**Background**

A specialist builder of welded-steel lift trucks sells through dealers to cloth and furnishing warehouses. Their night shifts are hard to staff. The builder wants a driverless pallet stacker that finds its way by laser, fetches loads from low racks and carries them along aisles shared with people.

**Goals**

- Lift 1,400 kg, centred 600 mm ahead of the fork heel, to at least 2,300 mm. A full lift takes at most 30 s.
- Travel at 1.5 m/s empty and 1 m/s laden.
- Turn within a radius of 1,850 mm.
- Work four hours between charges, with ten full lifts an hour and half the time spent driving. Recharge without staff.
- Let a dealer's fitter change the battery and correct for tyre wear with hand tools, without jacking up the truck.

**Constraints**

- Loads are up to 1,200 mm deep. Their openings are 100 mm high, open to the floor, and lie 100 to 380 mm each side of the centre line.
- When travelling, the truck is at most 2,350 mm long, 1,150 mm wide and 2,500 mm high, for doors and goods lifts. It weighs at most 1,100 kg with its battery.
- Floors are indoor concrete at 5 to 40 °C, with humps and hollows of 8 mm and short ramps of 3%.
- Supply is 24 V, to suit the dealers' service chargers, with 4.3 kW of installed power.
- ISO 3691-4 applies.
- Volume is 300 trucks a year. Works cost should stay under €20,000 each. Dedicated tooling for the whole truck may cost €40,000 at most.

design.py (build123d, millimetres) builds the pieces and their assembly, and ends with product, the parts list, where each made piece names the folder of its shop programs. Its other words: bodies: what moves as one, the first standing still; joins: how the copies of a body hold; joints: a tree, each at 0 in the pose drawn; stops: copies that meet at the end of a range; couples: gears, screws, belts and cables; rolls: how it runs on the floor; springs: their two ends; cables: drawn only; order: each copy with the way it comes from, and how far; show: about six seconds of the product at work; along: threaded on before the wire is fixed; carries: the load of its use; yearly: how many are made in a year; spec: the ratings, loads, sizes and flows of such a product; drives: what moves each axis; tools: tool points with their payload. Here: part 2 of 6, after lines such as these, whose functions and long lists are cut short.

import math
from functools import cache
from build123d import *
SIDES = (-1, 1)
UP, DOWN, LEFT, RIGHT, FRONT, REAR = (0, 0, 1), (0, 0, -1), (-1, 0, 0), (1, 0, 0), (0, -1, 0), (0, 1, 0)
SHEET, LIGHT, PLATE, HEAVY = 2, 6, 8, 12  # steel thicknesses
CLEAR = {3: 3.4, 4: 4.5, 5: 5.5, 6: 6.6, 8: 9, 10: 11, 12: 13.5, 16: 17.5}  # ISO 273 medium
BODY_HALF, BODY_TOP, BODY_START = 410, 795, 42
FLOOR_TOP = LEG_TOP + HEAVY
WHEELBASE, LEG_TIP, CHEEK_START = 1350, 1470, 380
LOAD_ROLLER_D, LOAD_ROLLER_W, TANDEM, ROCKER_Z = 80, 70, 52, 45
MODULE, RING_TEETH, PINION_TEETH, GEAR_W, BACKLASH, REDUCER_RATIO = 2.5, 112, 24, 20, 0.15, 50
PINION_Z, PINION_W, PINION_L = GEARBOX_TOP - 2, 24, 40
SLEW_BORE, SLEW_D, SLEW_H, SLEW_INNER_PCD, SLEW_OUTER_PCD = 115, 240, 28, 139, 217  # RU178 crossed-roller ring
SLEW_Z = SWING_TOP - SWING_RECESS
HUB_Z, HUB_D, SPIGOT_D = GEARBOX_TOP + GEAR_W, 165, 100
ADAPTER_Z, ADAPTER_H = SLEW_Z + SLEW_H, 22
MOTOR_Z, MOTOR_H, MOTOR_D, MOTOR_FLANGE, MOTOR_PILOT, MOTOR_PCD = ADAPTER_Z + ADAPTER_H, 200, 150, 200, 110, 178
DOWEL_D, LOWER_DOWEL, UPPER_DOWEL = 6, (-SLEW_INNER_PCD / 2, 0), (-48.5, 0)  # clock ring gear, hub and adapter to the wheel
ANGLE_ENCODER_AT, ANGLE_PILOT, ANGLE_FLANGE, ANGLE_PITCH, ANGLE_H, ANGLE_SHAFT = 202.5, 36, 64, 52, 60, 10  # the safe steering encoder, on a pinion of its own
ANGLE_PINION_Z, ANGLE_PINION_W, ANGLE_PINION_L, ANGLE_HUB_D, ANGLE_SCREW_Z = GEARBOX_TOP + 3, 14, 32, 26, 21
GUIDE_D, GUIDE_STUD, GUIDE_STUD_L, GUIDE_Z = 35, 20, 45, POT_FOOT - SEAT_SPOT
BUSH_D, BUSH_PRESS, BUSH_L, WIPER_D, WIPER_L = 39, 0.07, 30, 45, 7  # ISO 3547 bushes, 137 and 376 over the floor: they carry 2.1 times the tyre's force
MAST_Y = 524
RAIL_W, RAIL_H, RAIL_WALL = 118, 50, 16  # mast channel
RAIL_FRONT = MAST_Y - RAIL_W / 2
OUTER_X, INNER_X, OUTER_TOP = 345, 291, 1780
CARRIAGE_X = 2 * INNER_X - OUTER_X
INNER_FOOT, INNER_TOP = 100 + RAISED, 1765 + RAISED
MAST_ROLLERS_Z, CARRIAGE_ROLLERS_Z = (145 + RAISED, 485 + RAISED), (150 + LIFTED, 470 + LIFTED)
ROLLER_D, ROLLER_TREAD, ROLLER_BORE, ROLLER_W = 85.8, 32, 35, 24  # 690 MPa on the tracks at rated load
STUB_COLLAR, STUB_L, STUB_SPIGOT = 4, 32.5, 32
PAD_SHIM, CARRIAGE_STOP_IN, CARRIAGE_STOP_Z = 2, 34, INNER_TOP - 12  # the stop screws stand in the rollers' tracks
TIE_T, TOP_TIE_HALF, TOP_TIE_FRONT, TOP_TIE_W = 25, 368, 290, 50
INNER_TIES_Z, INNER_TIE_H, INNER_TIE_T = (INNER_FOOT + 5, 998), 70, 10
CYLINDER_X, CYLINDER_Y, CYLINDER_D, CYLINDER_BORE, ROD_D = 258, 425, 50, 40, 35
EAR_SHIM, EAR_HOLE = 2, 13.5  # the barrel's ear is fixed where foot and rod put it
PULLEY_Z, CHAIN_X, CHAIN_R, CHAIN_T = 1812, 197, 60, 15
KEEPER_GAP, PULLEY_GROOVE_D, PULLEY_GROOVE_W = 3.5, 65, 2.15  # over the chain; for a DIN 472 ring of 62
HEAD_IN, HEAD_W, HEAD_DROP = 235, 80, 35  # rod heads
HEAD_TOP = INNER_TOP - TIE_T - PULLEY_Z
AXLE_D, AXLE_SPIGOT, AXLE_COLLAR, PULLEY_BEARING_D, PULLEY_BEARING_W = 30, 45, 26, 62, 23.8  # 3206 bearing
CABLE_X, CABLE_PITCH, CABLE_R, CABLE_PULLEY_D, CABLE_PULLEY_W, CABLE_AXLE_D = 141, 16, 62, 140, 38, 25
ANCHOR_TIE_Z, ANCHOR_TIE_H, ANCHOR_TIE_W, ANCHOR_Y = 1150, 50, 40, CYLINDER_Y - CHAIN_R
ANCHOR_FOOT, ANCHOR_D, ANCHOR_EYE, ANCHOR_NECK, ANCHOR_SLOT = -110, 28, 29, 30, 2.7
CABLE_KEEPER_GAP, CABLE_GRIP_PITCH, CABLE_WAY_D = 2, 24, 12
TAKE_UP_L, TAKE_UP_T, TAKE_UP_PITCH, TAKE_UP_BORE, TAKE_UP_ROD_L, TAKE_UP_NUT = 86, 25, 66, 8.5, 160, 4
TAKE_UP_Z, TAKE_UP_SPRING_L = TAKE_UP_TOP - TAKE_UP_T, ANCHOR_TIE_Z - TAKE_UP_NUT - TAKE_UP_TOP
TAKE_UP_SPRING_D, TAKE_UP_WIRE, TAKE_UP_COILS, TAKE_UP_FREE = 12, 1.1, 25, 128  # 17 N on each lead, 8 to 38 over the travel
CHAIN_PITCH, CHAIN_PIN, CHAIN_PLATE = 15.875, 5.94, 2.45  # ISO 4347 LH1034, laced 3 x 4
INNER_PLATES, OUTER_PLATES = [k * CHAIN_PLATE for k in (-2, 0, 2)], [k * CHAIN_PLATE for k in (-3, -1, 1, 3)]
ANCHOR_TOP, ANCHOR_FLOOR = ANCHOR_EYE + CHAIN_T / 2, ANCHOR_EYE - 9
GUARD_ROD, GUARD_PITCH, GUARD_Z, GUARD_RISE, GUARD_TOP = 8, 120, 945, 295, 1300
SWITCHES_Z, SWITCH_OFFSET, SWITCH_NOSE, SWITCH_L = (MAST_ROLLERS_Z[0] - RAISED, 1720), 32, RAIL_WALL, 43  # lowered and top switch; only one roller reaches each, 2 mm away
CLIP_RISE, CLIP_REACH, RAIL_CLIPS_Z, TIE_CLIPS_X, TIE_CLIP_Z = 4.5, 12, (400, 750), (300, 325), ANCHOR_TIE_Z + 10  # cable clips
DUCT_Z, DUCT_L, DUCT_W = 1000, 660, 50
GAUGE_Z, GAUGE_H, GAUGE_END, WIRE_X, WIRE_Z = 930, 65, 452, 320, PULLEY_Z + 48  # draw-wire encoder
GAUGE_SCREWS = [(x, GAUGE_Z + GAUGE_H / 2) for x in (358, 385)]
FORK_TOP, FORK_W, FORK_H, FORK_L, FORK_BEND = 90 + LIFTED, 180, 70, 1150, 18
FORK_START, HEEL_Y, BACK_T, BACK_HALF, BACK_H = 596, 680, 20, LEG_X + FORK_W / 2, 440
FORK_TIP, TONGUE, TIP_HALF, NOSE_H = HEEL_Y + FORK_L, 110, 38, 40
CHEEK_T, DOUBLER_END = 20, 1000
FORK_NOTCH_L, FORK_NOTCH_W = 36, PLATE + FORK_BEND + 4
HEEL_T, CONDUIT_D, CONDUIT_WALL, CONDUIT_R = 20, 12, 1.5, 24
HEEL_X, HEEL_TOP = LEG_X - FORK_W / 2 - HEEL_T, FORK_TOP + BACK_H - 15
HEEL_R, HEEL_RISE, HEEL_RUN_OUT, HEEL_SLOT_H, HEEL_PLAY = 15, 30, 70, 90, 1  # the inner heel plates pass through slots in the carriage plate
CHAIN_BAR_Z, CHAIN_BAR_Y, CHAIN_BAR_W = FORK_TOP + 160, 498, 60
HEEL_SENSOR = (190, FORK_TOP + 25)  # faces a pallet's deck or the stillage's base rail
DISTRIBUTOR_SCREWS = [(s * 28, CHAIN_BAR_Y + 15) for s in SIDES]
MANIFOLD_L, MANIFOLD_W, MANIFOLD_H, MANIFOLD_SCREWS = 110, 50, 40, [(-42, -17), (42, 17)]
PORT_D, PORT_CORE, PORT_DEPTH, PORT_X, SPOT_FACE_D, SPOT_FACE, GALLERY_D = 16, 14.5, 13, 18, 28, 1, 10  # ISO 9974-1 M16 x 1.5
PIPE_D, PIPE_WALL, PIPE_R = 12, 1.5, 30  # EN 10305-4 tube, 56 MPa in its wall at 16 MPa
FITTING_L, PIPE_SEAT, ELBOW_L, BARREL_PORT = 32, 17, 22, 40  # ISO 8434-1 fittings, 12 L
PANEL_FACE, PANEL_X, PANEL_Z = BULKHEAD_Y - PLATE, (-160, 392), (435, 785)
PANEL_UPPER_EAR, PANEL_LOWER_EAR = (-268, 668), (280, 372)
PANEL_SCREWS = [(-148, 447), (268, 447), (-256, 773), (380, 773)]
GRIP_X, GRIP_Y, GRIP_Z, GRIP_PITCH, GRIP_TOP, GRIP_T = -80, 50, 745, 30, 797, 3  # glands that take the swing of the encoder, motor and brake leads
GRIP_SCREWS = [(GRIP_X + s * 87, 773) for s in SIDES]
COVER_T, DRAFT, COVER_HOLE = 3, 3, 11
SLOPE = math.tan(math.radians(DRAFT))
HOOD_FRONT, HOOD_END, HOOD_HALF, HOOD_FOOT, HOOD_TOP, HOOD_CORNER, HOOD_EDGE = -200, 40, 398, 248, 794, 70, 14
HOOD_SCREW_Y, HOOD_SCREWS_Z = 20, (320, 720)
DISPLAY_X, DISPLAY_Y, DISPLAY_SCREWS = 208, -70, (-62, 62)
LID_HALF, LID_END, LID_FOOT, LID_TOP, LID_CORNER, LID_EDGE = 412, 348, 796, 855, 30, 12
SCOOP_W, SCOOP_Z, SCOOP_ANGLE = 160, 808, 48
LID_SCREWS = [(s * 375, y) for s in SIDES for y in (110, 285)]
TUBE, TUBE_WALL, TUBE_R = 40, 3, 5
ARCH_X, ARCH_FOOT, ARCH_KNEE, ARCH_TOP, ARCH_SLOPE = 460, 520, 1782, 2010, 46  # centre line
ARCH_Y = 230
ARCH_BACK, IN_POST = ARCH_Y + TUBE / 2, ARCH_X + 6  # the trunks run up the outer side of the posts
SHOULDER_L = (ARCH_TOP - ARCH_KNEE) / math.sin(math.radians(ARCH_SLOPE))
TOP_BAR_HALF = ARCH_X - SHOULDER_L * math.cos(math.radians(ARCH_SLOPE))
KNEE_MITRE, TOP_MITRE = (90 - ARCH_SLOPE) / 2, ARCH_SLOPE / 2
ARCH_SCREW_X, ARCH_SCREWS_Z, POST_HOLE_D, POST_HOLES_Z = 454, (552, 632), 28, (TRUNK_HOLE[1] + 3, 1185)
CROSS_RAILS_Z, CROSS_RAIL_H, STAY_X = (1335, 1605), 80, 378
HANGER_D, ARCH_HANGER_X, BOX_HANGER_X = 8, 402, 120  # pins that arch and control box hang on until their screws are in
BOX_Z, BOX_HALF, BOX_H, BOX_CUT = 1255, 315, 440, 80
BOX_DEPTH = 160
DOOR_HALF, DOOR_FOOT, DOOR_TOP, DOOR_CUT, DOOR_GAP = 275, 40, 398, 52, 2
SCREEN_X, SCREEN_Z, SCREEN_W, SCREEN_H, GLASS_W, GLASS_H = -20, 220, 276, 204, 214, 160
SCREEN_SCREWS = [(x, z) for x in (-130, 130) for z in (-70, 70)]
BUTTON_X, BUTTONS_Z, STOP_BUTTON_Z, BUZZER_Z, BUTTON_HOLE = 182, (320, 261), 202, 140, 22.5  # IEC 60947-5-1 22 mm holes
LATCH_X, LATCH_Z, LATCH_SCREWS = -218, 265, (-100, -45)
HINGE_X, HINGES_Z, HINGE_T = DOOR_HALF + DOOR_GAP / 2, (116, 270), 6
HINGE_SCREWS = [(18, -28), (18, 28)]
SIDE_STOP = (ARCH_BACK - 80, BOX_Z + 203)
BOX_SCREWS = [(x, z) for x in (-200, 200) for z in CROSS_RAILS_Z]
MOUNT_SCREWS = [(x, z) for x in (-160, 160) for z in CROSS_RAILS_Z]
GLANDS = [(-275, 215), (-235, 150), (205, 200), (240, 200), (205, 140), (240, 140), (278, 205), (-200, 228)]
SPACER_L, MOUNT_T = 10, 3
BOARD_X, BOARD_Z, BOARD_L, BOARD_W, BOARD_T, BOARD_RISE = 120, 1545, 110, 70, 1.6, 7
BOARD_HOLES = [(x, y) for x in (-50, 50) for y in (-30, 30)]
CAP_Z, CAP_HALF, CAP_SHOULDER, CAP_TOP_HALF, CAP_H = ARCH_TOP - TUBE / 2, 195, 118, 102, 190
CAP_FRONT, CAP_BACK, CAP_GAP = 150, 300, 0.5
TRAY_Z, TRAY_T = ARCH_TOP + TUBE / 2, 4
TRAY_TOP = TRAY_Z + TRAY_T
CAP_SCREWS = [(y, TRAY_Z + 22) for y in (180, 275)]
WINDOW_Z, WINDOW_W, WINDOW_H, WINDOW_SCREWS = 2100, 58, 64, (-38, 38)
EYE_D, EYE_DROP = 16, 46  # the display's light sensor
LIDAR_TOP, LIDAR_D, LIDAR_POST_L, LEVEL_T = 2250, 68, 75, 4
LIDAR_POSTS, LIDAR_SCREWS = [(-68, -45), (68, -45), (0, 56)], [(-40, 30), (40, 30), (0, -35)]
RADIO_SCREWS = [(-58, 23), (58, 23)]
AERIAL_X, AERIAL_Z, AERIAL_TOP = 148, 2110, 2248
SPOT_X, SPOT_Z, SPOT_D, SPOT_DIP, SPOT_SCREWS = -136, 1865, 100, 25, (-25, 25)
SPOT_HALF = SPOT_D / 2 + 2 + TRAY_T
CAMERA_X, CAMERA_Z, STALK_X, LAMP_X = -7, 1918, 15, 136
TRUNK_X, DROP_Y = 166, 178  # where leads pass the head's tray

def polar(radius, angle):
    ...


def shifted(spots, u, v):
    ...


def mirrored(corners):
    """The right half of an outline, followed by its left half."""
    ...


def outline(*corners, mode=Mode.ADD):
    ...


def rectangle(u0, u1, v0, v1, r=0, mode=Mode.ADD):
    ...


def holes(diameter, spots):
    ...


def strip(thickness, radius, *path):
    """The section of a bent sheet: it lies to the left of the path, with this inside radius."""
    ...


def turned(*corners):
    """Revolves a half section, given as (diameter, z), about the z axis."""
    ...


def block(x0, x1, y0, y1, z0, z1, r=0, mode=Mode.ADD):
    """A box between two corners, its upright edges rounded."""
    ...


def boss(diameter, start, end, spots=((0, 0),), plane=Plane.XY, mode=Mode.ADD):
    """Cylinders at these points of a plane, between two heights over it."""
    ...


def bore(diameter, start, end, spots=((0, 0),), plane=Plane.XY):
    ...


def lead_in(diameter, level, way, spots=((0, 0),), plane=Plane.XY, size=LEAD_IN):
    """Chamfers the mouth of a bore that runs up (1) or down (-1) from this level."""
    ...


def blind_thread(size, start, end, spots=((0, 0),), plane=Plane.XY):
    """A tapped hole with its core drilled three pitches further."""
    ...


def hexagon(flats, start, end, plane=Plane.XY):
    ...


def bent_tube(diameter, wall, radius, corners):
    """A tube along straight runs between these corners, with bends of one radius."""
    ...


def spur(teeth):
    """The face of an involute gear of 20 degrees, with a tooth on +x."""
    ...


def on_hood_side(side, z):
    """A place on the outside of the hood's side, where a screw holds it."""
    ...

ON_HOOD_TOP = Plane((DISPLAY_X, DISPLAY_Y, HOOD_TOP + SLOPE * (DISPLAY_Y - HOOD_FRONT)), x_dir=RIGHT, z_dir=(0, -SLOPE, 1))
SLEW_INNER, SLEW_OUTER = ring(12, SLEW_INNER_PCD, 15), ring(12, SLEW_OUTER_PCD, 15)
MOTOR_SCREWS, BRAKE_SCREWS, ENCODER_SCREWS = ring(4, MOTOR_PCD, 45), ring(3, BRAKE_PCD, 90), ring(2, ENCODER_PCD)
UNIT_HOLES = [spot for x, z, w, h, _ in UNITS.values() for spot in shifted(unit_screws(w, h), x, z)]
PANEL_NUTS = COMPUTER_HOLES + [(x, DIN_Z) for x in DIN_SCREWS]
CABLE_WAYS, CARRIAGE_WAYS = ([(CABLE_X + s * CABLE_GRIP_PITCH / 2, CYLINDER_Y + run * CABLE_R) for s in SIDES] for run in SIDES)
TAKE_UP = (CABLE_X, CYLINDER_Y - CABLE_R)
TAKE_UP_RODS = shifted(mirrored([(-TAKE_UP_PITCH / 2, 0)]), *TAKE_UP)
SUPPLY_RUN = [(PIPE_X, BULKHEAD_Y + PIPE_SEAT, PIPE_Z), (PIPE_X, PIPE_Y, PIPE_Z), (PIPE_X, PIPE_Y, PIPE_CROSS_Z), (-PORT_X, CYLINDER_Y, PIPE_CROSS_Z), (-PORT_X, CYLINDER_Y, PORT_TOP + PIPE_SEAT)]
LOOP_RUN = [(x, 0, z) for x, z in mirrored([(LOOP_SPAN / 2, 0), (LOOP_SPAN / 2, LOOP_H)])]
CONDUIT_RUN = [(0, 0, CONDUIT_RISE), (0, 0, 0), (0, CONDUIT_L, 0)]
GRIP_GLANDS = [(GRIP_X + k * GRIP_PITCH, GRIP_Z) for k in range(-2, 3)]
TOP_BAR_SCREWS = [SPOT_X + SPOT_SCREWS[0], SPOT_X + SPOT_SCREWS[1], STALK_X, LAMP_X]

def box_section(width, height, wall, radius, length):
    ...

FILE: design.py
def make_steering_pinion():
    with BuildPart() as pinion:
        extrude(spur(PINION_TEETH), PINION_W, dir=UP)
        turned((0, PINION_W), (40, PINION_W), (40, PINION_L - 1), (38, PINION_L), (0, PINION_L))
        bore(20, 0, PINION_L)
        lead_in(20, PINION_L, -1)
        block(0, 12.8, -3, 3, 0, PINION_L, mode=Mode.SUBTRACT)  # DIN 6885 keyway
    return pinion.part


def make_encoder_pinion():
    """Reads the ring gear itself, so that a fault of servo, reducer or key shows."""
    with BuildPart() as pinion:
        extrude(spur(PINION_TEETH), ANGLE_PINION_W, dir=UP)
        turned((0, ANGLE_PINION_W), (ANGLE_HUB_D, ANGLE_PINION_W), (ANGLE_HUB_D, ANGLE_PINION_L - 1), (ANGLE_HUB_D - 2, ANGLE_PINION_L), (0, ANGLE_PINION_L))
        bore(ANGLE_SHAFT, 0, ANGLE_PINION_L)
        lead_in(ANGLE_SHAFT, ANGLE_PINION_L, -1)
        bore(5, 0, ANGLE_HUB_D, [(0, ANGLE_SCREW_Z)], Plane.YZ)
    return pinion.part


def make_pinion_washer():
    with BuildPart() as washer:
        with BuildSketch():
            Circle(16)
            holes(CLEAR[6], [(0, 0)])
        extrude(amount=4)
    return washer.part


def make_steering_hub():
    height, low, high = SLEW_Z - HUB_Z, SPIGOT_D - 0.05, SLEW_BORE - 0.03
    with BuildPart() as hub:
        turned((80, -8), (low - 2, -8), (low, -7), (low, 0), (HUB_D, 0), (HUB_D, height), (high, height), (high, height + 9), (high - 2, height + 10), (80, height + 10))
        bore(CLEAR[8], 0, height, SLEW_INNER)
        bore(DOWEL_D + 0.1, 0, height, [LOWER_DOWEL])
        bore(DOWEL_D, height + 10, height - 2, [UPPER_DOWEL])
    return hub.part


def make_motor_adapter():
    low = SLEW_BORE - 0.03
    with BuildPart() as adapter:
        turned((80, -10), (low - 2, -10), (low, -9), (low, 0), (HUB_D, 0), (HUB_D, 2), (MOTOR_FLANGE, 2), (MOTOR_FLANGE, ADAPTER_H), (MOTOR_PILOT + 1, ADAPTER_H), (MOTOR_PILOT, ADAPTER_H - 0.5), (MOTOR_PILOT, ADAPTER_H - 5), (80, ADAPTER_H - 5))
        bore(CLEAR[8], 0, ADAPTER_H, SLEW_INNER)
        bore(15, ADAPTER_H, ADAPTER_H - 9, SLEW_INNER)
        bore(8, 2, ADAPTER_H, MOTOR_SCREWS)
        bore(DOWEL_D + 0.1, -10, 0, [UPPER_DOWEL])
    return adapter.part


def make_power_panel():
    (left, right), (foot, top), upper, lower = PANEL_X, PANEL_Z, PANEL_UPPER_EAR, PANEL_LOWER_EAR
    with BuildPart() as panel:
        with BuildSketch():
            outline(*[(*corner, 6) for corner in ((left, foot), (lower[0], foot), lower, (right, lower[1]), (right, top), (upper[0], top), upper, (left, upper[1]))])
            holes(CLEAR[6], PANEL_SCREWS)
            holes(5, UNIT_HOLES + GRIP_SCREWS)
        extrude(amount=PLATE)
    return panel.part


def make_grip_bracket():
    """Reaches over the traction controller and holds a gland for each lead that turns with the steering."""
    half, foot = len(GRIP_GLANDS) * GRIP_PITCH / 2 + 2, GRIP_SCREWS[0][1] - 9
    with BuildPart() as bracket:
        with BuildSketch(Plane.YZ.offset(GRIP_X)):
            strip(GRIP_T, GRIP_T, (PANEL_FACE, foot), (PANEL_FACE, GRIP_TOP), (GRIP_Y, GRIP_TOP), (GRIP_Y, GRIP_Z - 18))
        extrude(amount=half, both=True)
        block(GRIP_SCREWS[0][0] - 9, GRIP_SCREWS[1][0] + 9, PANEL_FACE - GRIP_T, PANEL_FACE, foot, foot + 18)
        bore(CLEAR[5], -PANEL_FACE, GRIP_T - PANEL_FACE, GRIP_SCREWS, Plane.XZ)
        bore(20.5, -GRIP_Y, -GRIP_Y - GRIP_T, GRIP_GLANDS, Plane.XZ)
    return bracket.part


def make_manifold():
    """Four spot-faced ports on one gallery: a cylinder at each end, supply and pressure sensor on top."""
    middle, end = MANIFOLD_H / 2, MANIFOLD_L / 2
    ports = [Plane((s * end, 0, middle), z_dir=(s, 0, 0)) for s in SIDES] + [Plane((s * PORT_X, 0, MANIFOLD_H)) for s in SIDES]
    with BuildPart() as manifold:
        block(-end, end, -MANIFOLD_W / 2, MANIFOLD_W / 2, 0, MANIFOLD_H)
        bore(GALLERY_D, -end, end, [(0, middle)], Plane.YZ)
        for port in ports:
            bore(SPOT_FACE_D, 0, -SPOT_FACE, plane=port)
            bore(PORT_D, 0, -SPOT_FACE - PORT_DEPTH, plane=port)
            bore(PORT_CORE, 0, -SPOT_FACE - PORT_DEPTH - 4.5, plane=port)
        bore(CLEAR[6], 0, MANIFOLD_H, MANIFOLD_SCREWS)
    return manifold.part


def make_supply_pipe():
    return bent_tube(PIPE_D, PIPE_WALL, PIPE_R, SUPPLY_RUN)


def make_cylinder_pipe():
    """A loop between two upright elbows: it drops in from above, and gives where the cylinder stands a little off."""
    return bent_tube(PIPE_D, PIPE_WALL, PIPE_R, LOOP_RUN)


# Mast


def channel(length):
    """Rolled mast channel; its root and edge radii are left off"""
    with BuildPart() as rail:
        with BuildSketch():
            rectangle(-RAIL_W / 2, RAIL_W / 2, 0, RAIL_H)
            rectangle(RAIL_WALL - RAIL_W / 2, RAIL_W / 2 - RAIL_WALL, RAIL_WALL, RAIL_H, mode=Mode.SUBTRACT)
        extrude(amount=length)
    return rail.part


def make_outer_rail():
    with BuildPart() as rail:
        add(channel(OUTER_TOP - FLOOR_TOP))
        bore(12, 0, -RAIL_WALL, [(SWITCH_OFFSET, z - FLOOR_TOP) for z in SWITCHES_Z], Plane.XZ)
        bore(5, 0, -RAIL_WALL, [(SWITCH_OFFSET - CLIP_REACH, z - FLOOR_TOP) for z in RAIL_CLIPS_Z], Plane.XZ)
    return rail.part


def make_inner_rail():
    with BuildPart() as rail:
        add(channel(INNER_TOP - INNER_FOOT))
        bore(STUB_SPIGOT, 0, -RAIL_WALL, [(0, z - INNER_FOOT) for z in MAST_ROLLERS_Z], Plane.XZ)
        bore(8, -RAIL_W / 2, RAIL_W / 2, [(CARRIAGE_STOP_IN, CARRIAGE_STOP_Z - INNER_FOOT)], Plane.YZ)  # both flanges, so that one rail serves either side
    return rail.part


def make_outer_top_tie():
    end = MAST_Y + 40
    with BuildPart() as tie:
        with BuildSketch():
            outline(*mirrored([(TOP_TIE_HALF, TOP_TIE_FRONT, 50), (TOP_TIE_HALF, end, 12), (OUTER_X, end), (OUTER_X, TOP_TIE_FRONT + TOP_TIE_W, 30)]))
        extrude(amount=TIE_T)
    return tie.part


def make_anchor_tie():
    with BuildPart() as tie:
        block(-OUTER_X, OUTER_X, -ANCHOR_TIE_W / 2, ANCHOR_TIE_W / 2, 0, ANCHOR_TIE_H)
        bore(CLEAR[16], 0, ANCHOR_TIE_H, mirrored([(CHAIN_X, 0)]))
        bore(CABLE_WAY_D, 0, ANCHOR_TIE_H, shifted(CABLE_WAYS, 0, -ANCHOR_Y))
        blind_thread(8, 0, 24, shifted(TAKE_UP_RODS, 0, -ANCHOR_Y))
        blind_thread(6, 0, 13, shifted([TAKE_UP], 0, -ANCHOR_Y))
        bore(EAR_HOLE, -ANCHOR_TIE_W / 2, ANCHOR_TIE_W / 2, mirrored([(CYLINDER_X, ANCHOR_TIE_H / 2)]), Plane.XZ)
        blind_thread(5, ANCHOR_TIE_W / 2, ANCHOR_TIE_W / 2 - 11, [(x - CLIP_REACH, TIE_CLIP_Z - ANCHOR_TIE_Z) for x in TIE_CLIPS_X], Plane.XZ)
    return tie.part


def make_take_up_slider():
    """Grips both carriage leads in glands; two springs push it down its rods and keep them taut."""
    with BuildPart() as slider:
        block(-TAKE_UP_L / 2, TAKE_UP_L / 2, -TAKE_UP_T / 2, TAKE_UP_T / 2, 0, TAKE_UP_T)
        bore(TAKE_UP_BORE, 0, TAKE_UP_T, mirrored([(TAKE_UP_PITCH / 2, 0)]))
        bore(16, 0, TAKE_UP_T, mirrored([(CABLE_GRIP_PITCH / 2, 0)]))
    return slider.part


def make_take_up_spring():
    with BuildPart() as spring:
        boss(TAKE_UP_SPRING_D, 0, TAKE_UP_SPRING_L)
        bore(TAKE_UP_SPRING_D - 2 * TAKE_UP_WIRE, 0, TAKE_UP_SPRING_L)
    return spring.part


def make_anchor_arm():
    start = ANCHOR_Y + ANCHOR_TIE_W / 2
    with BuildPart() as arm:
        with BuildSketch():
            outline((start, 0), (RAIL_FRONT, -50), (RAIL_FRONT, ANCHOR_TIE_H + 20), (start, ANCHOR_TIE_H))
        extrude(amount=HEAVY)
    return arm.part


def make_arch_stay():
    start, leg = ARCH_BACK + PLATE, OUTER_X - 10
    with BuildPart() as stay:
        with BuildSketch(Plane.XY.offset(-30)):
            strip(LIGHT, 8, (leg, RAIL_FRONT), (leg, start), (ARCH_HANGER_X + 14, start))
        extrude(amount=60)
        bore(CLEAR[10], -start, -start - LIGHT, [(STAY_X, 0)], Plane.XZ)
        bore(HANGER_D + 2, -start, -start - LIGHT, [(ARCH_HANGER_X, 0)], Plane.XZ)
    return stay.part


def make_guard_upright():
    with BuildPart() as rod:
        boss(GUARD_ROD, 0, GUARD_TOP - GUARD_Z + GUARD_ROD)
    return rod.part


def make_guard_bar():
    with BuildPart() as rod:
        boss(GUARD_ROD, 0, 4 * GUARD_PITCH + 2 * GUARD_ROD)
    return rod.part


def make_cable_duct():
    return box_section(DUCT_W, 30, SHEET, 4, DUCT_L)


def make_gauge_bracket():
    top = GAUGE_Z + GAUGE_H
    with BuildPart() as bracket:
        with BuildSketch():
            outline((OUTER_X - 30, GAUGE_Z), (GAUGE_END - 44, GAUGE_Z, 5), (GAUGE_END - 44, GAUGE_Z - 130, 5), (GAUGE_END, GAUGE_Z - 130, 5), (GAUGE_END, top, 5), (OUTER_X - 30, top))
            holes(CLEAR[5], GAUGE_SCREWS)
        extrude(amount=LIGHT)
    return bracket.part


def make_inner_tie():
    with BuildPart() as tie:
        block(5 - INNER_X, INNER_X - 5, -INNER_TIE_T, 0, 0, INNER_TIE_H)
    return tie.part


def make_inner_top_tie():
    with BuildPart() as tie:
        block(-INNER_X, INNER_X, -HEAD_W / 2, HEAD_W / 2, 0, TIE_T)
    return tie.part


def pulley_keeper(radius, thickness):
    with BuildPart() as keeper:
        with BuildSketch():
            rectangle(4 - HEAD_W / 2, HEAD_W / 2 - 4, radius - 10, HEAD_TOP)
            holes(2 * radius, [(0, 0)])
        extrude(amount=thickness)
    return keeper.part


def make_chain_keeper():
    """Hangs over a pulley, too close for a slack chain to climb the flanges."""
    return pulley_keeper(CHAIN_R + CHAIN_T / 2 + KEEPER_GAP, HEAVY)


def make_cable_keeper():
    """Closes both grooves of the cable pulley from above."""
    return pulley_keeper(CABLE_PULLEY_D / 2 + CABLE_KEEPER_GAP, TIE_T)


def make_rod_head():
    """Takes the cylinder's rod from below and the pulley axle from inside."""
    width, socket = INNER_X - HEAD_IN, CYLINDER_X - HEAD_IN
    with BuildPart() as head:
        block(0, width, -HEAD_W / 2, HEAD_W / 2, -HEAD_DROP, HEAD_TOP)
        bore(AXLE_D, 0, AXLE_SPIGOT + 1, plane=Plane.YZ)
        bore(CLEAR[10], 0, width, plane=Plane.YZ)
        lead_in(AXLE_D, 0, 1, plane=Plane.YZ)
        bore(25, -HEAD_DROP, 16 - HEAD_DROP, [(socket, 0)])
        lead_in(25, -HEAD_DROP, 1, [(socket, 0)], size=1)
        bore(8, -HEAD_W / 2, HEAD_W / 2, [(socket, 8 - HEAD_DROP)], Plane.XZ)
        blind_thread(6, width, width - 14, [(0, WIRE_Z - PULLEY_Z)], Plane.YZ)
    return head.part


def make_roller_stub():
    """Its spigot fills the plate; it is welded round the collar and in the groove at its far end, which is ground flush."""
    seat, d, spigot, end = STUB_COLLAR + ROLLER_W, ROLLER_BORE - 0.02, STUB_SPIGOT - 0.1, -RAIL_WALL
    with BuildPart() as stub:
        turned((0, end), (spigot - 8, end), (spigot, end + 4), (spigot, 0), (48, 0), (48, STUB_COLLAR), (d, STUB_COLLAR), (d, seat), (33, seat), (33, seat + 1.6), (d, seat + 1.6), (d, STUB_L - 0.5), (d - 1, STUB_L), (0, STUB_L))
        bore(12, STUB_L, STUB_L - 12)
    return stub.part


def make_side_pad():
    """Shims under it set 0.2 of side play; the rail's web keeps it in its stub."""
    thickness = OUTER_X - RAIL_WALL - INNER_X - STUB_L - PAD_SHIM - 0.2
    with BuildPart() as pad:
        turned((0, -11), (11, -11), (12.08, -10), (12.08, 0), (30, 0), (30, thickness - 1), (28, thickness), (0, thickness))
    return pad.part


def pulley_axle(*tail):
    spigot, d, seat = AXLE_D - 0.04, AXLE_D - 0.01, AXLE_COLLAR + PULLEY_BEARING_W
    with BuildPart() as axle:
        turned((0, -AXLE_SPIGOT), (spigot - 2, -AXLE_SPIGOT), (spigot, 1 - AXLE_SPIGOT), (spigot, 0), (40, 0), (40, AXLE_COLLAR), (d, AXLE_COLLAR), (d, seat), (28.6, seat), (28.6, seat + 1.6), (d, seat + 1.6), *tail)
        blind_thread(10, -AXLE_SPIGOT, 24 - AXLE_SPIGOT)
    return axle.part


def make_left_axle():
    return pulley_axle((AXLE_D - 0.01, 54), (AXLE_D - 2, 55), (0, 55))


def make_right_axle():
    start, d = HEAD_IN - CABLE_X - CABLE_PULLEY_W / 2 - 0.2, CABLE_AXLE_D - 0.1
    end = start + CABLE_PULLEY_W + 0.4
    return pulley_axle((AXLE_D - 0.01, start - 0.5), (AXLE_D - 1, start), (d, start), (d, end), (23.9, end), (23.9, end + 1.3), (d, end + 1.3), (d, end + 4), (d - 2, end + 5), (0, end + 5))


def make_chain_pulley():
    """N7 for the bearing, which lies between a shoulder and a circlip."""
    tread, rim, seat, half = 2 * CHAIN_R - CHAIN_T, 2 * CHAIN_R + 4, PULLEY_BEARING_D - 0.024, PULLEY_BEARING_W / 2
    groove = [(seat, half + PULLEY_GROOVE_W), (PULLEY_GROOVE_D, half + PULLEY_GROOVE_W), (PULLEY_GROOVE_D, half), (seat, half)]
    with BuildPart() as pulley:
        turned((55, -16), (rim, -16), (rim, -11), (tread, -11), (tread, 11), (rim, 11), (rim, 19), (seat + 2, 19), (seat, 18), *groove, (seat, -half), (55, -half))
    return pulley.part


def make_cable_pulley():
    half, floor = CABLE_PULLEY_W / 2, 2 * CABLE_R - 8
    grooves = [corner for s in SIDES for z in [s * CABLE_PITCH / 2] for corner in ((CABLE_PULLEY_D, z - 5), (floor, z - 5), (floor, z + 5), (CABLE_PULLEY_D, z + 5))]
    with BuildPart() as pulley:
        turned((CABLE_AXLE_D, -half), (CABLE_PULLEY_D - 2, -half), (CABLE_PULLEY_D, 1 - half), *grooves, (CABLE_PULLEY_D, half - 1), (CABLE_PULLEY_D - 2, half), (CABLE_AXLE_D, half))
    return pulley.part


def make_chain_anchor():
    """M16 stud with a comb for the three plates of an LH1034 inner link; its nose clears the next link by 0.9. Two nuts set the chain's length by 14 mm each way."""
    with BuildPart() as anchor:
        turned((0, ANCHOR_FOOT), (13, ANCHOR_FOOT), (16, ANCHOR_FOOT + 1.5), (16, 0), (ANCHOR_D, 0), (ANCHOR_D, ANCHOR_TOP - 0.5), (ANCHOR_D - 1, ANCHOR_TOP), (0, ANCHOR_TOP))
        for x in INNER_PLATES:
            block(x - ANCHOR_SLOT / 2, x + ANCHOR_SLOT / 2, -ANCHOR_D, ANCHOR_D, ANCHOR_FLOOR, ANCHOR_TOP, mode=Mode.SUBTRACT)
        bore(6, -ANCHOR_D, ANCHOR_D, [(0, ANCHOR_EYE)], Plane.YZ)
    return anchor.part


# Carriage


def make_carriage_cheek():
    back = HEEL_Y - BACK_T
    with BuildPart() as cheek:
        with BuildSketch():
            outline((MAST_Y - 40, FORK_TOP + 15, 20), (back, FORK_TOP + 15), (back, FORK_TOP + BACK_H - 10), (MAST_Y - 40, CARRIAGE_ROLLERS_Z[1] + 42, 20))
            holes(STUB_SPIGOT + 0.2, [(MAST_Y, z) for z in CARRIAGE_ROLLERS_Z])
        extrude(amount=CHEEK_T)
    return cheek.part


def make_chain_bar():
    half = CARRIAGE_X - CHEEK_T
    with BuildPart() as bar:
        block(-half, half, -CHAIN_BAR_W / 2, CHAIN_BAR_W / 2, 0, TIE_T)
        bore(CLEAR[16], 0, TIE_T, mirrored([(CHAIN_X, CYLINDER_Y + CHAIN_R - CHAIN_BAR_Y)]))
        bore(16, 0, TIE_T, shifted(CARRIAGE_WAYS, 0, -CHAIN_BAR_Y))
        blind_thread(5, TIE_T, TIE_T - 12, shifted(DISTRIBUTOR_SCREWS, 0, -CHAIN_BAR_Y))
    return bar.part


def make_carriage_plate():
    with BuildPart() as plate:
        with BuildSketch():
            outline(*mirrored([(BACK_HALF, FORK_TOP), (BACK_HALF, FORK_TOP + BACK_H, 20)]))
            rectangle(-120, 120, FORK_TOP + 110, FORK_TOP + BACK_H - 110, 30, Mode.SUBTRACT)
            for side in SIDES:  # slots for the inner heel plates
                rectangle(*sorted((side * (HEEL_X - HEEL_PLAY), side * (HEEL_X + HEEL_T + HEEL_PLAY))), FORK_TOP - BACK_T, FORK_TOP + HEEL_SLOT_H, BACK_T / 2, Mode.SUBTRACT)
            holes(18, mirrored([HEEL_SENSOR]))
        extrude(amount=BACK_T)
    return plate.part


def heel_back():
    """The part of a heel plate's outline that lies behind the carriage plate."""
    return (HEEL_Y - BACK_T - 25, HEEL_TOP, 8), (FORK_START, FORK_TOP + 150, 100), (FORK_START, FORK_TOP - FORK_H, 10)


def make_heel_plate():
    """Its rounded heel stands in the carriage plate's slot and runs out to that plate's back, where it is fillet-welded on both sides."""
    foot, back = FORK_TOP - FORK_H, HEEL_Y - BACK_T
    shank = (HEEL_Y, FORK_TOP - 1, HEEL_R), (HEEL_Y, FORK_TOP + HEEL_RISE, 20), (back, FORK_TOP + HEEL_RUN_OUT, 40), (back, HEEL_TOP)
    with BuildPart() as heel:
        with BuildSketch():
            outline((HEEL_Y + 260, foot), (HEEL_Y + 260, foot + 25, 8), (HEEL_Y + 60, FORK_TOP - 1, 60), *shank, *heel_back())
        extrude(amount=HEEL_T)
    return heel.part

def make_outer_heel_plate():
    """Ends at the heel, so that the forks are 680 wide over all that enters a pallet. It runs unbroken past the carriage plate's end, fillet-welded from behind."""
    with BuildPart() as heel:
        with BuildSketch():
            outline((HEEL_Y, FORK_TOP - FORK_H, 5), (HEEL_Y, HEEL_TOP, 8), *heel_back())
        extrude(amount=HEEL_T)
    return heel.part


def make_fork_doubler():
    """Stiffens the fork's outer flange from inside."""
    foot, top = FORK_TOP - FORK_H + 4, FORK_TOP - PLATE - FORK_BEND
    with BuildPart() as doubler:
        with BuildSketch():
            outline((FORK_START + 6, foot, 5), (DOUBLER_END, foot, 5), (DOUBLER_END, foot + 16, 5), (DOUBLER_END - 160, top, 60), (FORK_START + 6, top, 5))
        extrude(amount=HEAVY)
    return doubler.part


def make_fork():
    half, end, flat = FORK_W / 2, FORK_TIP - TONGUE, FORK_W / 2 - PLATE - FORK_BEND
    with BuildPart() as fork:
        with BuildSketch(Plane.XZ.offset(-FORK_START)):
            strip(PLATE, FORK_BEND, (half, -FORK_H), (half, 0), (-half, 0), (-half, -FORK_H))
        extrude(amount=FORK_START - end)
        with BuildSketch():
            outline(*mirrored([(flat - 10, end), (flat - 10, end + TONGUE / 2, 20), (TIP_HALF - 2, FORK_TIP - 4, 16)]))
        extrude(amount=-PLATE)
        for y in (WHEELBASE - TANDEM, WHEELBASE + TANDEM):  # the load rollers rock up into these when the forks are down
            block(-LOAD_ROLLER_W / 2 - 5, LOAD_ROLLER_W / 2 + 5, y - 25, y + 25, -PLATE, 0, 8, Mode.SUBTRACT)
        with BuildSketch(Plane.YZ):
            outline((end - 180, -FORK_H), (end, -FORK_H), (end, 22 - FORK_H))
        extrude(amount=half, both=True, mode=Mode.SUBTRACT)
        for side in SIDES:  # the conduit rises through the inner notch; one fork serves either side
            block(*sorted((side * (half - FORK_NOTCH_W), side * half)), FORK_START, FORK_START + FORK_NOTCH_L, -FORK_NOTCH_W, 0, mode=Mode.SUBTRACT)
    return fork.part


def make_fork_conduit():
    """Takes the tip sensor's lead from over the fork to past the leg's tip, welded along the flange, 8 clear of the leg."""
    return bent_tube(CONDUIT_D, CONDUIT_WALL, CONDUIT_R, CONDUIT_RUN)


def make_fork_nose():
    """Tapers from the fork's full width to its tip, and guides a pallet's blocks past the flanges."""
    root = 3.6 - TONGUE  # its square ends open a groove for the weld
    with BuildPart() as nose:
        with BuildSketch(Plane.XY.offset(-NOSE_H / 2)):
            strip(PLATE, FORK_BEND, *mirrored([(FORK_W / 2, root), (TIP_HALF, 0)]))
        extrude(amount=NOSE_H)
        bore(18, 0, PLATE, plane=Plane.XZ)
    return nose.part


# Covers


@cache
def hood_body(wall=0):
    """The hood as a solid that runs past its trimmed edges; with a wall, the room inside."""
    front, end = HOOD_FRONT + wall, HOOD_END + 30
    near, far = (SLOPE * (y - HOOD_FRONT) - wall for y in (front, end))
    with BuildPart() as body:
        with BuildSketch():
            outline(*mirrored([(HOOD_HALF + near, front, HOOD_CORNER - wall), (HOOD_HALF + far, end)]))
        extrude(amount=LID_TOP)
        split(bisect_by=Plane((0, front, HOOD_TOP + near), z_dir=(0, SLOPE, -1)))
        split(bisect_by=Plane((0, front, HOOD_FOOT - 30 - near), z_dir=(0, SLOPE, 1)))
        rims = [e for face in (body.faces().sort_by(Axis.Z)[k] for k in (0, -1)) for e in face.edges() if e.center().Y < end - 1]
        fillet(rims, HOOD_EDGE - wall)
    return body.part


def make_hood():
    with BuildPart() as hood:
        add(hood_body())
        add(hood_body(COVER_T), mode=Mode.SUBTRACT)
        split(bisect_by=Plane.XY.offset(HOOD_FOOT))
        split(bisect_by=Plane.XZ.offset(-HOOD_END))
        for side in SIDES:
            for z in HOOD_SCREWS_Z:
                bore(COVER_HOLE, 1, -COVER_T - 1, plane=on_hood_side(side, z))
        bore(CLEAR[4], 1, -COVER_T - 1, [(x, 0) for x in DISPLAY_SCREWS], ON_HOOD_TOP)
        bore(14, 1, -COVER_T - 1, plane=ON_HOOD_TOP)
    return hood.part


@cache
def lid_body(wall=0):
    """The lid as a solid that runs past its trimmed edge; with a wall, the room inside."""
    past = 20
    grow = SLOPE * past - wall
    ramp = Plane((0, BODY_START, SCOOP_Z), x_dir=LEFT, z_dir=(0, *polar(1, SCOOP_ANGLE)))
    with BuildPart() as body:
        with BuildSketch(Plane.XY.offset(LID_FOOT - past)):
            rectangle(-LID_HALF - grow, LID_HALF + grow, BODY_START - grow, LID_END + grow, LID_CORNER - wall)
        extrude(amount=LID_TOP - wall - LID_FOOT + past, taper=DRAFT)
        fillet(body.faces().sort_by(Axis.Z)[-1].edges(), LID_EDGE - wall)
        with BuildSketch(ramp):  # the hand recess
            outline(*mirrored([(SCOOP_W / 2 - 20 + wall / 2, -wall, 15 + wall), (SCOOP_W / 2 + 40 + wall / 2, 90 - wall)]))
        extrude(amount=120, both=True, mode=Mode.SUBTRACT)
    return body.part


def make_lid():
    with BuildPart() as lid:
        add(lid_body())
        add(lid_body(COVER_T), mode=Mode.SUBTRACT)
        split(bisect_by=Plane.XY.offset(LID_FOOT))
        bore(COVER_HOLE, LID_TOP, LID_TOP - COVER_T - 1, LID_SCREWS)
    return lid.part


# Arch


def mitred_tube(length, start, end):
    """Square tube along z; the mitres shorten its +x side."""
    with BuildPart() as tube:
        with Locations((0, 0, -TUBE)):
            add(box_section(TUBE, TUBE, TUBE_WALL, TUBE_R, length + 2 * TUBE))
        split(bisect_by=Plane((0, 0, 0), z_dir=(-math.tan(math.radians(start)), 0, 1)))
        split(bisect_by=Plane((0, 0, length), z_dir=(-math.tan(math.radians(end)), 0, -1)))
    return tube.part


def make_arch_post():
    with BuildPart() as post:
        add(mitred_tube(ARCH_KNEE - ARCH_FOOT, 0, KNEE_MITRE))
        bore(16.25, -TUBE, TUBE, [(ARCH_X - ARCH_SCREW_X, z - ARCH_FOOT) for z in ARCH_SCREWS_Z], Plane.XZ)
        bore(POST_HOLE_D, 0, TUBE, [(0, z - ARCH_FOOT) for z in POST_HOLES_Z], Plane.YZ)
    return post.part


def make_arch_shoulder():
    return mitred_tube(SHOULDER_L, KNEE_MITRE, TOP_MITRE)


def make_arch_top_bar():
    with BuildPart() as bar:
        add(mitred_tube(2 * TOP_BAR_HALF, TOP_MITRE, TOP_MITRE))
        bore(10.2, -TUBE, TUBE, [(0, TOP_BAR_HALF + x) for x in TOP_BAR_SCREWS], Plane.YZ)
        bore(24, 0, -TUBE, [(0, TOP_BAR_HALF + TRUNK_X + 4)], Plane.YZ)
    return bar.part


def crush_sleeve(inside, outside):
    """Welded through the tube, so that a screw doesn't squeeze it."""
    with BuildPart() as sleeve:
        turned((inside, 0), (outside, 0), (outside, TUBE), (inside, TUBE))
    return sleeve.part


def make_post_sleeve():
    return crush_sleeve(CLEAR[8], 16)


def make_bar_sleeve():
    return crush_sleeve(7, 10)


def make_cross_rail():
    half = ARCH_X + TUBE / 2 - 6
    with BuildPart() as rail:
        block(-half, half, 0, PLATE, -CROSS_RAIL_H / 2, CROSS_RAIL_H / 2)
        bore(6, 0, -PLATE, mirrored([(BOX_SCREWS[-1][0], 0)]), Plane.XZ)
        bore(CLEAR[8], 0, -PLATE, mirrored([(STAY_X, 0)]), Plane.XZ)
        bore(HANGER_D, 0, -PLATE, mirrored([(ARCH_HANGER_X, 0), (BOX_HANGER_X, 0)]), Plane.XZ)
    return rail.part


# Control box


def gable(half, foot, shoulder, top_half, top, r=0):
    """An outline with cut upper corners, from lower right to lower left."""
    return mirrored([(half, foot), (half, shoulder, r), (top_half, top, r)])


def make_box_shell():
    with BuildPart() as shell:
        with BuildSketch(Plane.XZ):
            strip(SHEET, SHEET, *[c[:2] for c in gable(BOX_HALF, 0, BOX_H - BOX_CUT, BOX_HALF - BOX_CUT, BOX_H)])
        extrude(amount=BOX_DEPTH - SHEET)
        bore(BUTTON_HOLE, -BOX_HALF, BOX_HALF, [(SIDE_STOP[0] - ARCH_BACK, SIDE_STOP[1] - BOX_Z)], Plane.YZ)
    return shell.part


def make_box_back():
    half, top, cut = BOX_HALF - SHEET - 0.2, BOX_H - SHEET - 0.2, BOX_CUT - 1
    with BuildPart() as back:
        with BuildSketch(Plane.YZ):
            strip(SHEET, SHEET, (SHEET - BOX_DEPTH, 0), (0, 0), (0, top))
        extrude(amount=half, both=True)
        with BuildSketch(Plane.XZ):
            for side in SIDES:
                outline((side * half, top), (side * half, top - cut), (side * (half - cut), top))
        extrude(amount=SHEET, mode=Mode.SUBTRACT)
        bore(CLEAR[6], 0, SHEET, shifted(BOX_SCREWS, 0, -BOX_Z), Plane.XZ)
        bore(7.1, 0, SHEET, shifted(MOUNT_SCREWS, 0, -BOX_Z), Plane.XZ)
        bore(HANGER_D + 0.5, 0, SHEET, mirrored([(BOX_HANGER_X, CROSS_RAILS_Z[1] - BOX_Z)]), Plane.XZ)
        bore(20.5, 0, SHEET, shifted(GLANDS, 0, -ARCH_BACK))
    return back.part


def door_outline(gap):
    return gable(DOOR_HALF + gap, DOOR_FOOT - gap, DOOR_TOP - DOOR_CUT + gap / 2, DOOR_HALF - DOOR_CUT + gap / 2, DOOR_TOP + gap, 4)


def hinge_holes(side):
    return [(HINGE_X + side * x, level + z) for level in HINGES_Z for x, z in HINGE_SCREWS]


def make_box_front():
    with BuildPart() as front:
        with BuildSketch():
            outline(*gable(BOX_HALF, 0, BOX_H - BOX_CUT, BOX_HALF - BOX_CUT, BOX_H, 2 * SHEET))
            outline(*door_outline(DOOR_GAP), mode=Mode.SUBTRACT)
            holes(6.4, hinge_holes(1))
        extrude(amount=SHEET)
    return front.part


def make_door_stop():
    """The rebate behind the door's gap; it is open at the hinges."""
    with BuildPart() as stop:
        with BuildSketch():
            outline(*door_outline(20))
            outline(*door_outline(-12), mode=Mode.SUBTRACT)
            rectangle(DOOR_HALF - 40, BOX_HALF, DOOR_FOOT + 25, DOOR_TOP - DOOR_CUT - 25, mode=Mode.SUBTRACT)
        extrude(amount=SHEET)
    return stop.part


def make_door():
    with BuildPart() as door:
        with BuildSketch():
            outline(*door_outline(0))
            with Locations((SCREEN_X, SCREEN_Z)):
                RectangleRounded(SCREEN_W - 32, SCREEN_H - 22, 3, mode=Mode.SUBTRACT)
            holes(CLEAR[4], shifted(SCREEN_SCREWS, SCREEN_X, SCREEN_Z) + [(LATCH_X, LATCH_Z + z) for z in LATCH_SCREWS])
            holes(BUTTON_HOLE, [(LATCH_X, LATCH_Z), *[(BUTTON_X, z) for z in (*BUTTONS_Z, STOP_BUTTON_Z)]])
            holes(12.3, [(BUTTON_X, BUZZER_Z)])
            holes(6.4, hinge_holes(-1))
        extrude(amount=SHEET)
    return door.part


def make_control_panel():
    with BuildPart() as panel:
        with BuildSketch():
            outline(*gable(225, CROSS_RAILS_Z[0] - 15, CROSS_RAILS_Z[1], 210, CROSS_RAILS_Z[1] + 15))
            holes(CLEAR[5], MOUNT_SCREWS)
            holes(5.4, PANEL_NUTS)
            holes(4.2, shifted(BOARD_HOLES, BOARD_X, BOARD_Z))
        extrude(amount=MOUNT_T)
    return panel.part


def make_io_board():
    with BuildPart() as board:
        with BuildSketch():
            Rectangle(BOARD_L, BOARD_W)
            holes(3.2, BOARD_HOLES)
        extrude(amount=BOARD_T)
    return board.part


# Sensor head


def cap_outline(r=0):
    return gable(CAP_HALF, CAP_Z, CAP_Z + CAP_SHOULDER, CAP_TOP_HALF, CAP_Z + CAP_H, r)


def make_head_shell():
    """Carries nothing, and lifts off over the lidar; display and aerials stay wired on the tray's front and back."""
    with BuildPart() as shell:
        with BuildSketch(Plane.XZ.offset(SHEET + CAP_GAP - CAP_BACK)):
            strip(SHEET, SHEET, *[c[:2] for c in cap_outline()])
        extrude(amount=CAP_BACK - CAP_FRONT - 2 * (SHEET + CAP_GAP))
        block(-CAP_HALF, CAP_HALF, ARCH_Y - TUBE / 2 - 1, ARCH_BACK + 1, CAP_Z, TRAY_Z + 1, mode=Mode.SUBTRACT)
        bore(CLEAR[4], -CAP_HALF, CAP_HALF, CAP_SCREWS, Plane.YZ)
        bore(LIDAR_D + 10, CAP_Z + CAP_H - SHEET, CAP_Z + CAP_H, [(0, ARCH_Y)])
    return shell.part


def make_head_front():
    with BuildPart() as front:
        with BuildSketch():
            outline(*cap_outline(2 * SHEET))
            with Locations((0, WINDOW_Z)):
                RectangleRounded(WINDOW_W, WINDOW_H, 4, mode=Mode.SUBTRACT)
            holes(CLEAR[4], [(x, WINDOW_Z) for x in WINDOW_SCREWS])
            holes(EYE_D + 1, [(0, WINDOW_Z - EYE_DROP)])
        extrude(amount=SHEET)
    return front.part


def make_head_back():
    with BuildPart() as back:
        with BuildSketch():
            outline(*cap_outline(2 * SHEET))
            holes(8.4, mirrored([(AERIAL_X, AERIAL_Z)]))
        extrude(amount=SHEET)
    return back.part


def make_head_tray():
    half = CAP_HALF - SHEET - 0.1
    with BuildPart() as tray:
        with BuildSketch(Plane.XZ.offset(SHEET - CAP_BACK)):
            strip(TRAY_T, TRAY_T, (-half, TRAY_Z + 34), (-half, TRAY_Z), (half, TRAY_Z), (half, TRAY_Z + 34))
        extrude(amount=CAP_BACK - CAP_FRONT - 2 * SHEET)
        bore(4, -half, half, CAP_SCREWS, Plane.YZ)
        bore(4, TRAY_Z, TRAY_TOP, shifted(RADIO_SCREWS, 0, ARCH_Y))
        bore(CLEAR[6], TRAY_Z, TRAY_TOP, shifted(LIDAR_POSTS, 0, ARCH_Y))
        bore(CLEAR[6], TRAY_Z, TRAY_TOP, [(x, ARCH_Y) for x in TOP_BAR_SCREWS])
        bore(12, TRAY_Z, TRAY_TOP, [(x, DROP_Y) for x in (SPOT_X, CAMERA_X, LAMP_X)])
        bore(24, TRAY_Z, TRAY_TOP, [(TRUNK_X, ARCH_Y)])
    return tray.part


def make_levelling_plate():
    with BuildPart() as plate:
        with BuildSketch():
            outline(*mirrored([(79, -56, 6), (79, -30, 6), (50, 50, 6), (12, 66, 6)]))
            holes(CLEAR[6], LIDAR_POSTS)
            holes(CLEAR[5], LIDAR_SCREWS)
        extrude(amount=LEVEL_T)
    return plate.part


def make_spot_bracket():
    half, drop = SPOT_HALF, CAP_Z - SPOT_Z
    with BuildPart() as bracket:
        with BuildSketch(Plane.XZ):
            strip(TRAY_T, TRAY_T, (half, -drop - 15), (half, 0), (-half, 0), (-half, -drop - 15))
        extrude(amount=15, both=True)
        bore(CLEAR[6], 0, -TRAY_T, [(x, 0) for x in SPOT_SCREWS])
        bore(CLEAR[6], -half, half, [(0, -drop)], Plane.YZ)
    return bracket.part


# Standard parts


@cache
def make_cap_screw(size, length):
    head, key = {3: (5.5, 2.5), 4: (7, 3), 5: (8.5, 4), 6: (10, 5), 8: (13, 6), 10: (16, 8), 12: (18, 10)}[size]
    with BuildPart() as screw:
        turned((0, -length), (size - 0.8, -length), (size, 0.4 - length), (size, 0), (head, 0), (head, 0.9 * size), (head - 0.2 * size, size), (0, size))
        with BuildSketch(Plane.XY.offset(size)):
            RegularPolygon(key / 2, 6, major_radius=False)
        extrude(amount=-0.55 * size, mode=Mode.SUBTRACT)
    return screw.part


@cache
def make_button_screw(size, length):
    head, height, key = {3: (5.7, 1.65, 2), 4: (7.6, 2.2, 2.5), 5: (9.5, 2.75, 3), 6: (10.5, 3.3, 4), 8: (14, 4.4, 5)}[size]
    with BuildPart() as screw:
        turned((0, -length), (size - 0.8, -length), (size, 0.4 - length), (size, 0), (head, 0), (head, 0.15 * height), (0.85 * head, 0.55 * height), (0.5 * head, height), (0, height))
        with BuildSketch(Plane.XY.offset(height)):
            RegularPolygon(key / 2, 6, major_radius=False)
        extrude(amount=-0.6 * height, mode=Mode.SUBTRACT)
    return screw.part


def make_spring_screw():
    with BuildPart() as screw:
        turned((0, -80), (10.8, -80), (12, -79.4), (12, 0), (0, 0))
        hexagon(18, 0, 7.5)
    return screw.part


@cache
def make_dowel(diameter, length):
    """Dowels and spring pins."""
    with BuildPart() as dowel:
        boss(diameter, 0, length)
        chamfer(dowel.edges().filter_by(GeomType.CIRCLE), diameter / 10)
    return dowel.part


def make_hinge_screw():
    with BuildPart() as screw:
        turned((0, -12), (4, -12), (5, -11.5), (5, -3.1), (11.2, 0), (0, 0))
        with BuildSketch():
            RegularPolygon(1.5, 6, major_radius=False)
        extrude(amount=-2, mode=Mode.SUBTRACT)
    return screw.part


@cache
def make_set_screw(size, length):
    with BuildPart() as screw:
        turned((0, -length), (0.85 * size, -length), (size, 0.075 * size - length), (size, 0), (0, 0))
        with BuildSketch():
            RegularPolygon(size / 4, 6, major_radius=False)
        extrude(amount=-size / 2, mode=Mode.SUBTRACT)
    return screw.part


@cache
def make_nut(size, flats, height):
    with BuildPart() as nut:
        hexagon(flats, 0, height)
        bore(size, 0, height)
    return nut.part


@cache
def make_locking_nut(size):
    flats, body, collar, height = {8: (13, 6.8, 12.2, 9.2), 12: (18, 10.8, 16.9, 14.4)}[size]
    with BuildPart() as nut:
        hexagon(flats, 0, body)
        boss(collar, body, height)
        bore(size, 0, height)
    return nut.part


@cache
def make_sleeve(inside, outside, length):
    """Washers, spacers and the rings of bearings."""
    with BuildPart() as sleeve:
        turned((inside, 0), (outside, 0), (outside, length), (inside, length))
    return sleeve.part


@cache
def make_circlip(groove, outside, thickness):
    with BuildPart() as clip:
        with BuildSketch():
            Circle(outside / 2)
            holes(groove, [(0, 0)])
            rectangle(0, outside, -1.5, 1.5, mode=Mode.SUBTRACT)
        extrude(amount=thickness)
    return clip.part


def make_cover_bush():
    """Takes the screw's preload off the plastic."""
    with BuildPart() as bush:
        turned((6.2, -COVER_T), (8, -COVER_T), (8, 0), (18, 0), (18, 1), (6.2, 1))
    return bush.part


@cache
def make_grommet(hole, wall, way):
    with BuildPart() as grommet:
        turned((way, 1.5), (hole + 3, 1.5), (hole + 4, 0), (hole, 0), (hole, -wall), (hole + 1.6, -wall), (hole - 1, -wall - 1.5), (way, -wall - 1.5))
    return grommet.part


def make_conduit_bush():
    inside = CONDUIT_D - 2 * CONDUIT_WALL
    with BuildPart() as bush:
        turned((6, -8), (inside, -8), (inside, 0), (CONDUIT_D - 0.5, 0), (CONDUIT_D - 0.5, 2), (8, 2), (6, 1))
    return bush.part


def make_wiper():
    """A steel case with a lip that scrapes the post."""
    with BuildPart() as wiper:
        turned((GUIDE_D - 0.1, 0), (GUIDE_D + 1, 0), (GUIDE_D + 4, 3), (WIPER_D - 3, 3), (WIPER_D - 3, 0), (WIPER_D, 0), (WIPER_D, WIPER_L), (GUIDE_D + 2, WIPER_L), (GUIDE_D - 0.1, 1))
    return wiper.part


def make_grease_nipple():
    with BuildPart() as nipple:
        turned((0, -5.5), (6, -5.5), (6, 3), (4.5, 5), (4.5, 6.5), (6.5, 8), (4.5, 10), (0, 10))
        hexagon(7, 0, 3)
    return nipple.part


def make_post_plug():
    inside = TUBE / 2 - TUBE_WALL
    with BuildPart() as plug:
        block(-TUBE / 2, TUBE / 2, -TUBE / 2, TUBE / 2, -4, 0, TUBE_R)
        block(-inside, inside, -inside, inside, 0, 14, TUBE_R - TUBE_WALL)
    return plug.part


@cache
def make_clinch_nut(size):
    shank, body = {4: (5.4, 7.9), 5: (6.4, 8.7)}[size]
    with BuildPart() as nut:
        turned((size, -0.9), (shank, -0.9), (shank, 0), (body, 0), (body, 2), (size, 2))
    return nut.part


def make_chain_end():
    """The last two links of a leaf chain: three inner plates, and four outer ones riveted to them."""
    with BuildPart() as links:
        for plates, middle in ((INNER_PLATES, 0.5), (OUTER_PLATES, 1.5)):
            for x in plates:
                with BuildSketch(Plane.YZ.offset(x)):
                    with Locations((0, middle * CHAIN_PITCH)):
                        SlotCenterToCenter(CHAIN_PITCH, CHAIN_T, rotation=90)
                extrude(amount=CHAIN_PLATE / 2, both=True)
        boss(CHAIN_PIN, -10, 10, [(0, CHAIN_PITCH)], Plane.YZ)
        bore(6, -10, 10, plane=Plane.YZ)
    return links.part


def make_chain_pin():
    grip = ANCHOR_D + 0.3
    with BuildPart() as pin:
        turned((0, -2), (9, -2), (9, 0), (CHAIN_PIN, 0), (CHAIN_PIN, grip), (5, grip), (5, grip + 0.75), (CHAIN_PIN, grip + 0.75), (CHAIN_PIN, grip + 2), (5, grip + 2.5), (0, grip + 2.5))
    return pin.part


def make_chain_clip():
    with BuildPart() as clip:
        with BuildSketch():
            Circle(5.5)
            holes(5, [(0, 0)])
            rectangle(0, 6, -2.05, 2.05, mode=Mode.SUBTRACT)
        extrude(amount=0.7)
    return clip.part


def make_key():
    with BuildPart() as key:
        block(6.5, 12.5, -3, 3, 0, 28)
    return key.part


def make_cable_gland():
    with BuildPart() as gland:
        turned((0, -9), (20, -9), (20, 0), (23, 0), (23, 18), (17, 23), (0, 23))
        hexagon(24, 0, 4)
        bore(13.5, -9, 23)
    return gland.part


def make_lead_gland():
    """Closed on an 8 mm lead."""
    with BuildPart() as gland:
        turned((0, -15), (16, -15), (16, 0), (18.5, 0), (18.5, 16), (14, 20), (0, 20))
        hexagon(19, 0, 4)
        bore(8, -15, 20)
    return gland.part


def make_cable_clip():
    """The cable runs along y, beside the screw."""
    with BuildPart() as clip:
        block(-6, CLIP_REACH, -6, 6, 0, 1.5)
        boss(2 * CLIP_RISE - 0.2, -6, 6, [(CLIP_REACH, CLIP_RISE)], Plane.XZ)
        bore(6, -6, 6, [(CLIP_REACH, CLIP_RISE + 0.05)], Plane.XZ)
        bore(CLEAR[5], 0, 1.5)
    return clip.part


def make_pressure_sensor():
    with BuildPart() as sensor:
        turned((0, -10), (16, -10), (16, 0), (20, 0), (20, 45), (12, 45), (12, 57), (0, 57))
        hexagon(22, 0, 8)
    return sensor.part


def pipe_nut(plane):
    """The cone of a fitting with its cutting ring and union nut, drawn as one"""
    boss(18, 8, 16, plane=plane)
    hexagon(22, 16, FITTING_L, plane)
    bore(PIPE_D, PIPE_SEAT, FITTING_L, plane=plane)
    bore(PIPE_D - 2 * PIPE_WALL, 0, PIPE_SEAT, plane=plane)


def make_pipe_fitting():
    with BuildPart() as fitting:
        boss(PORT_D, -10, 0)
        hexagon(22, 0, 8)
        pipe_nut(Plane.XY)
        bore(PIPE_D - 2 * PIPE_WALL, -10, 0)
    return fitting.part
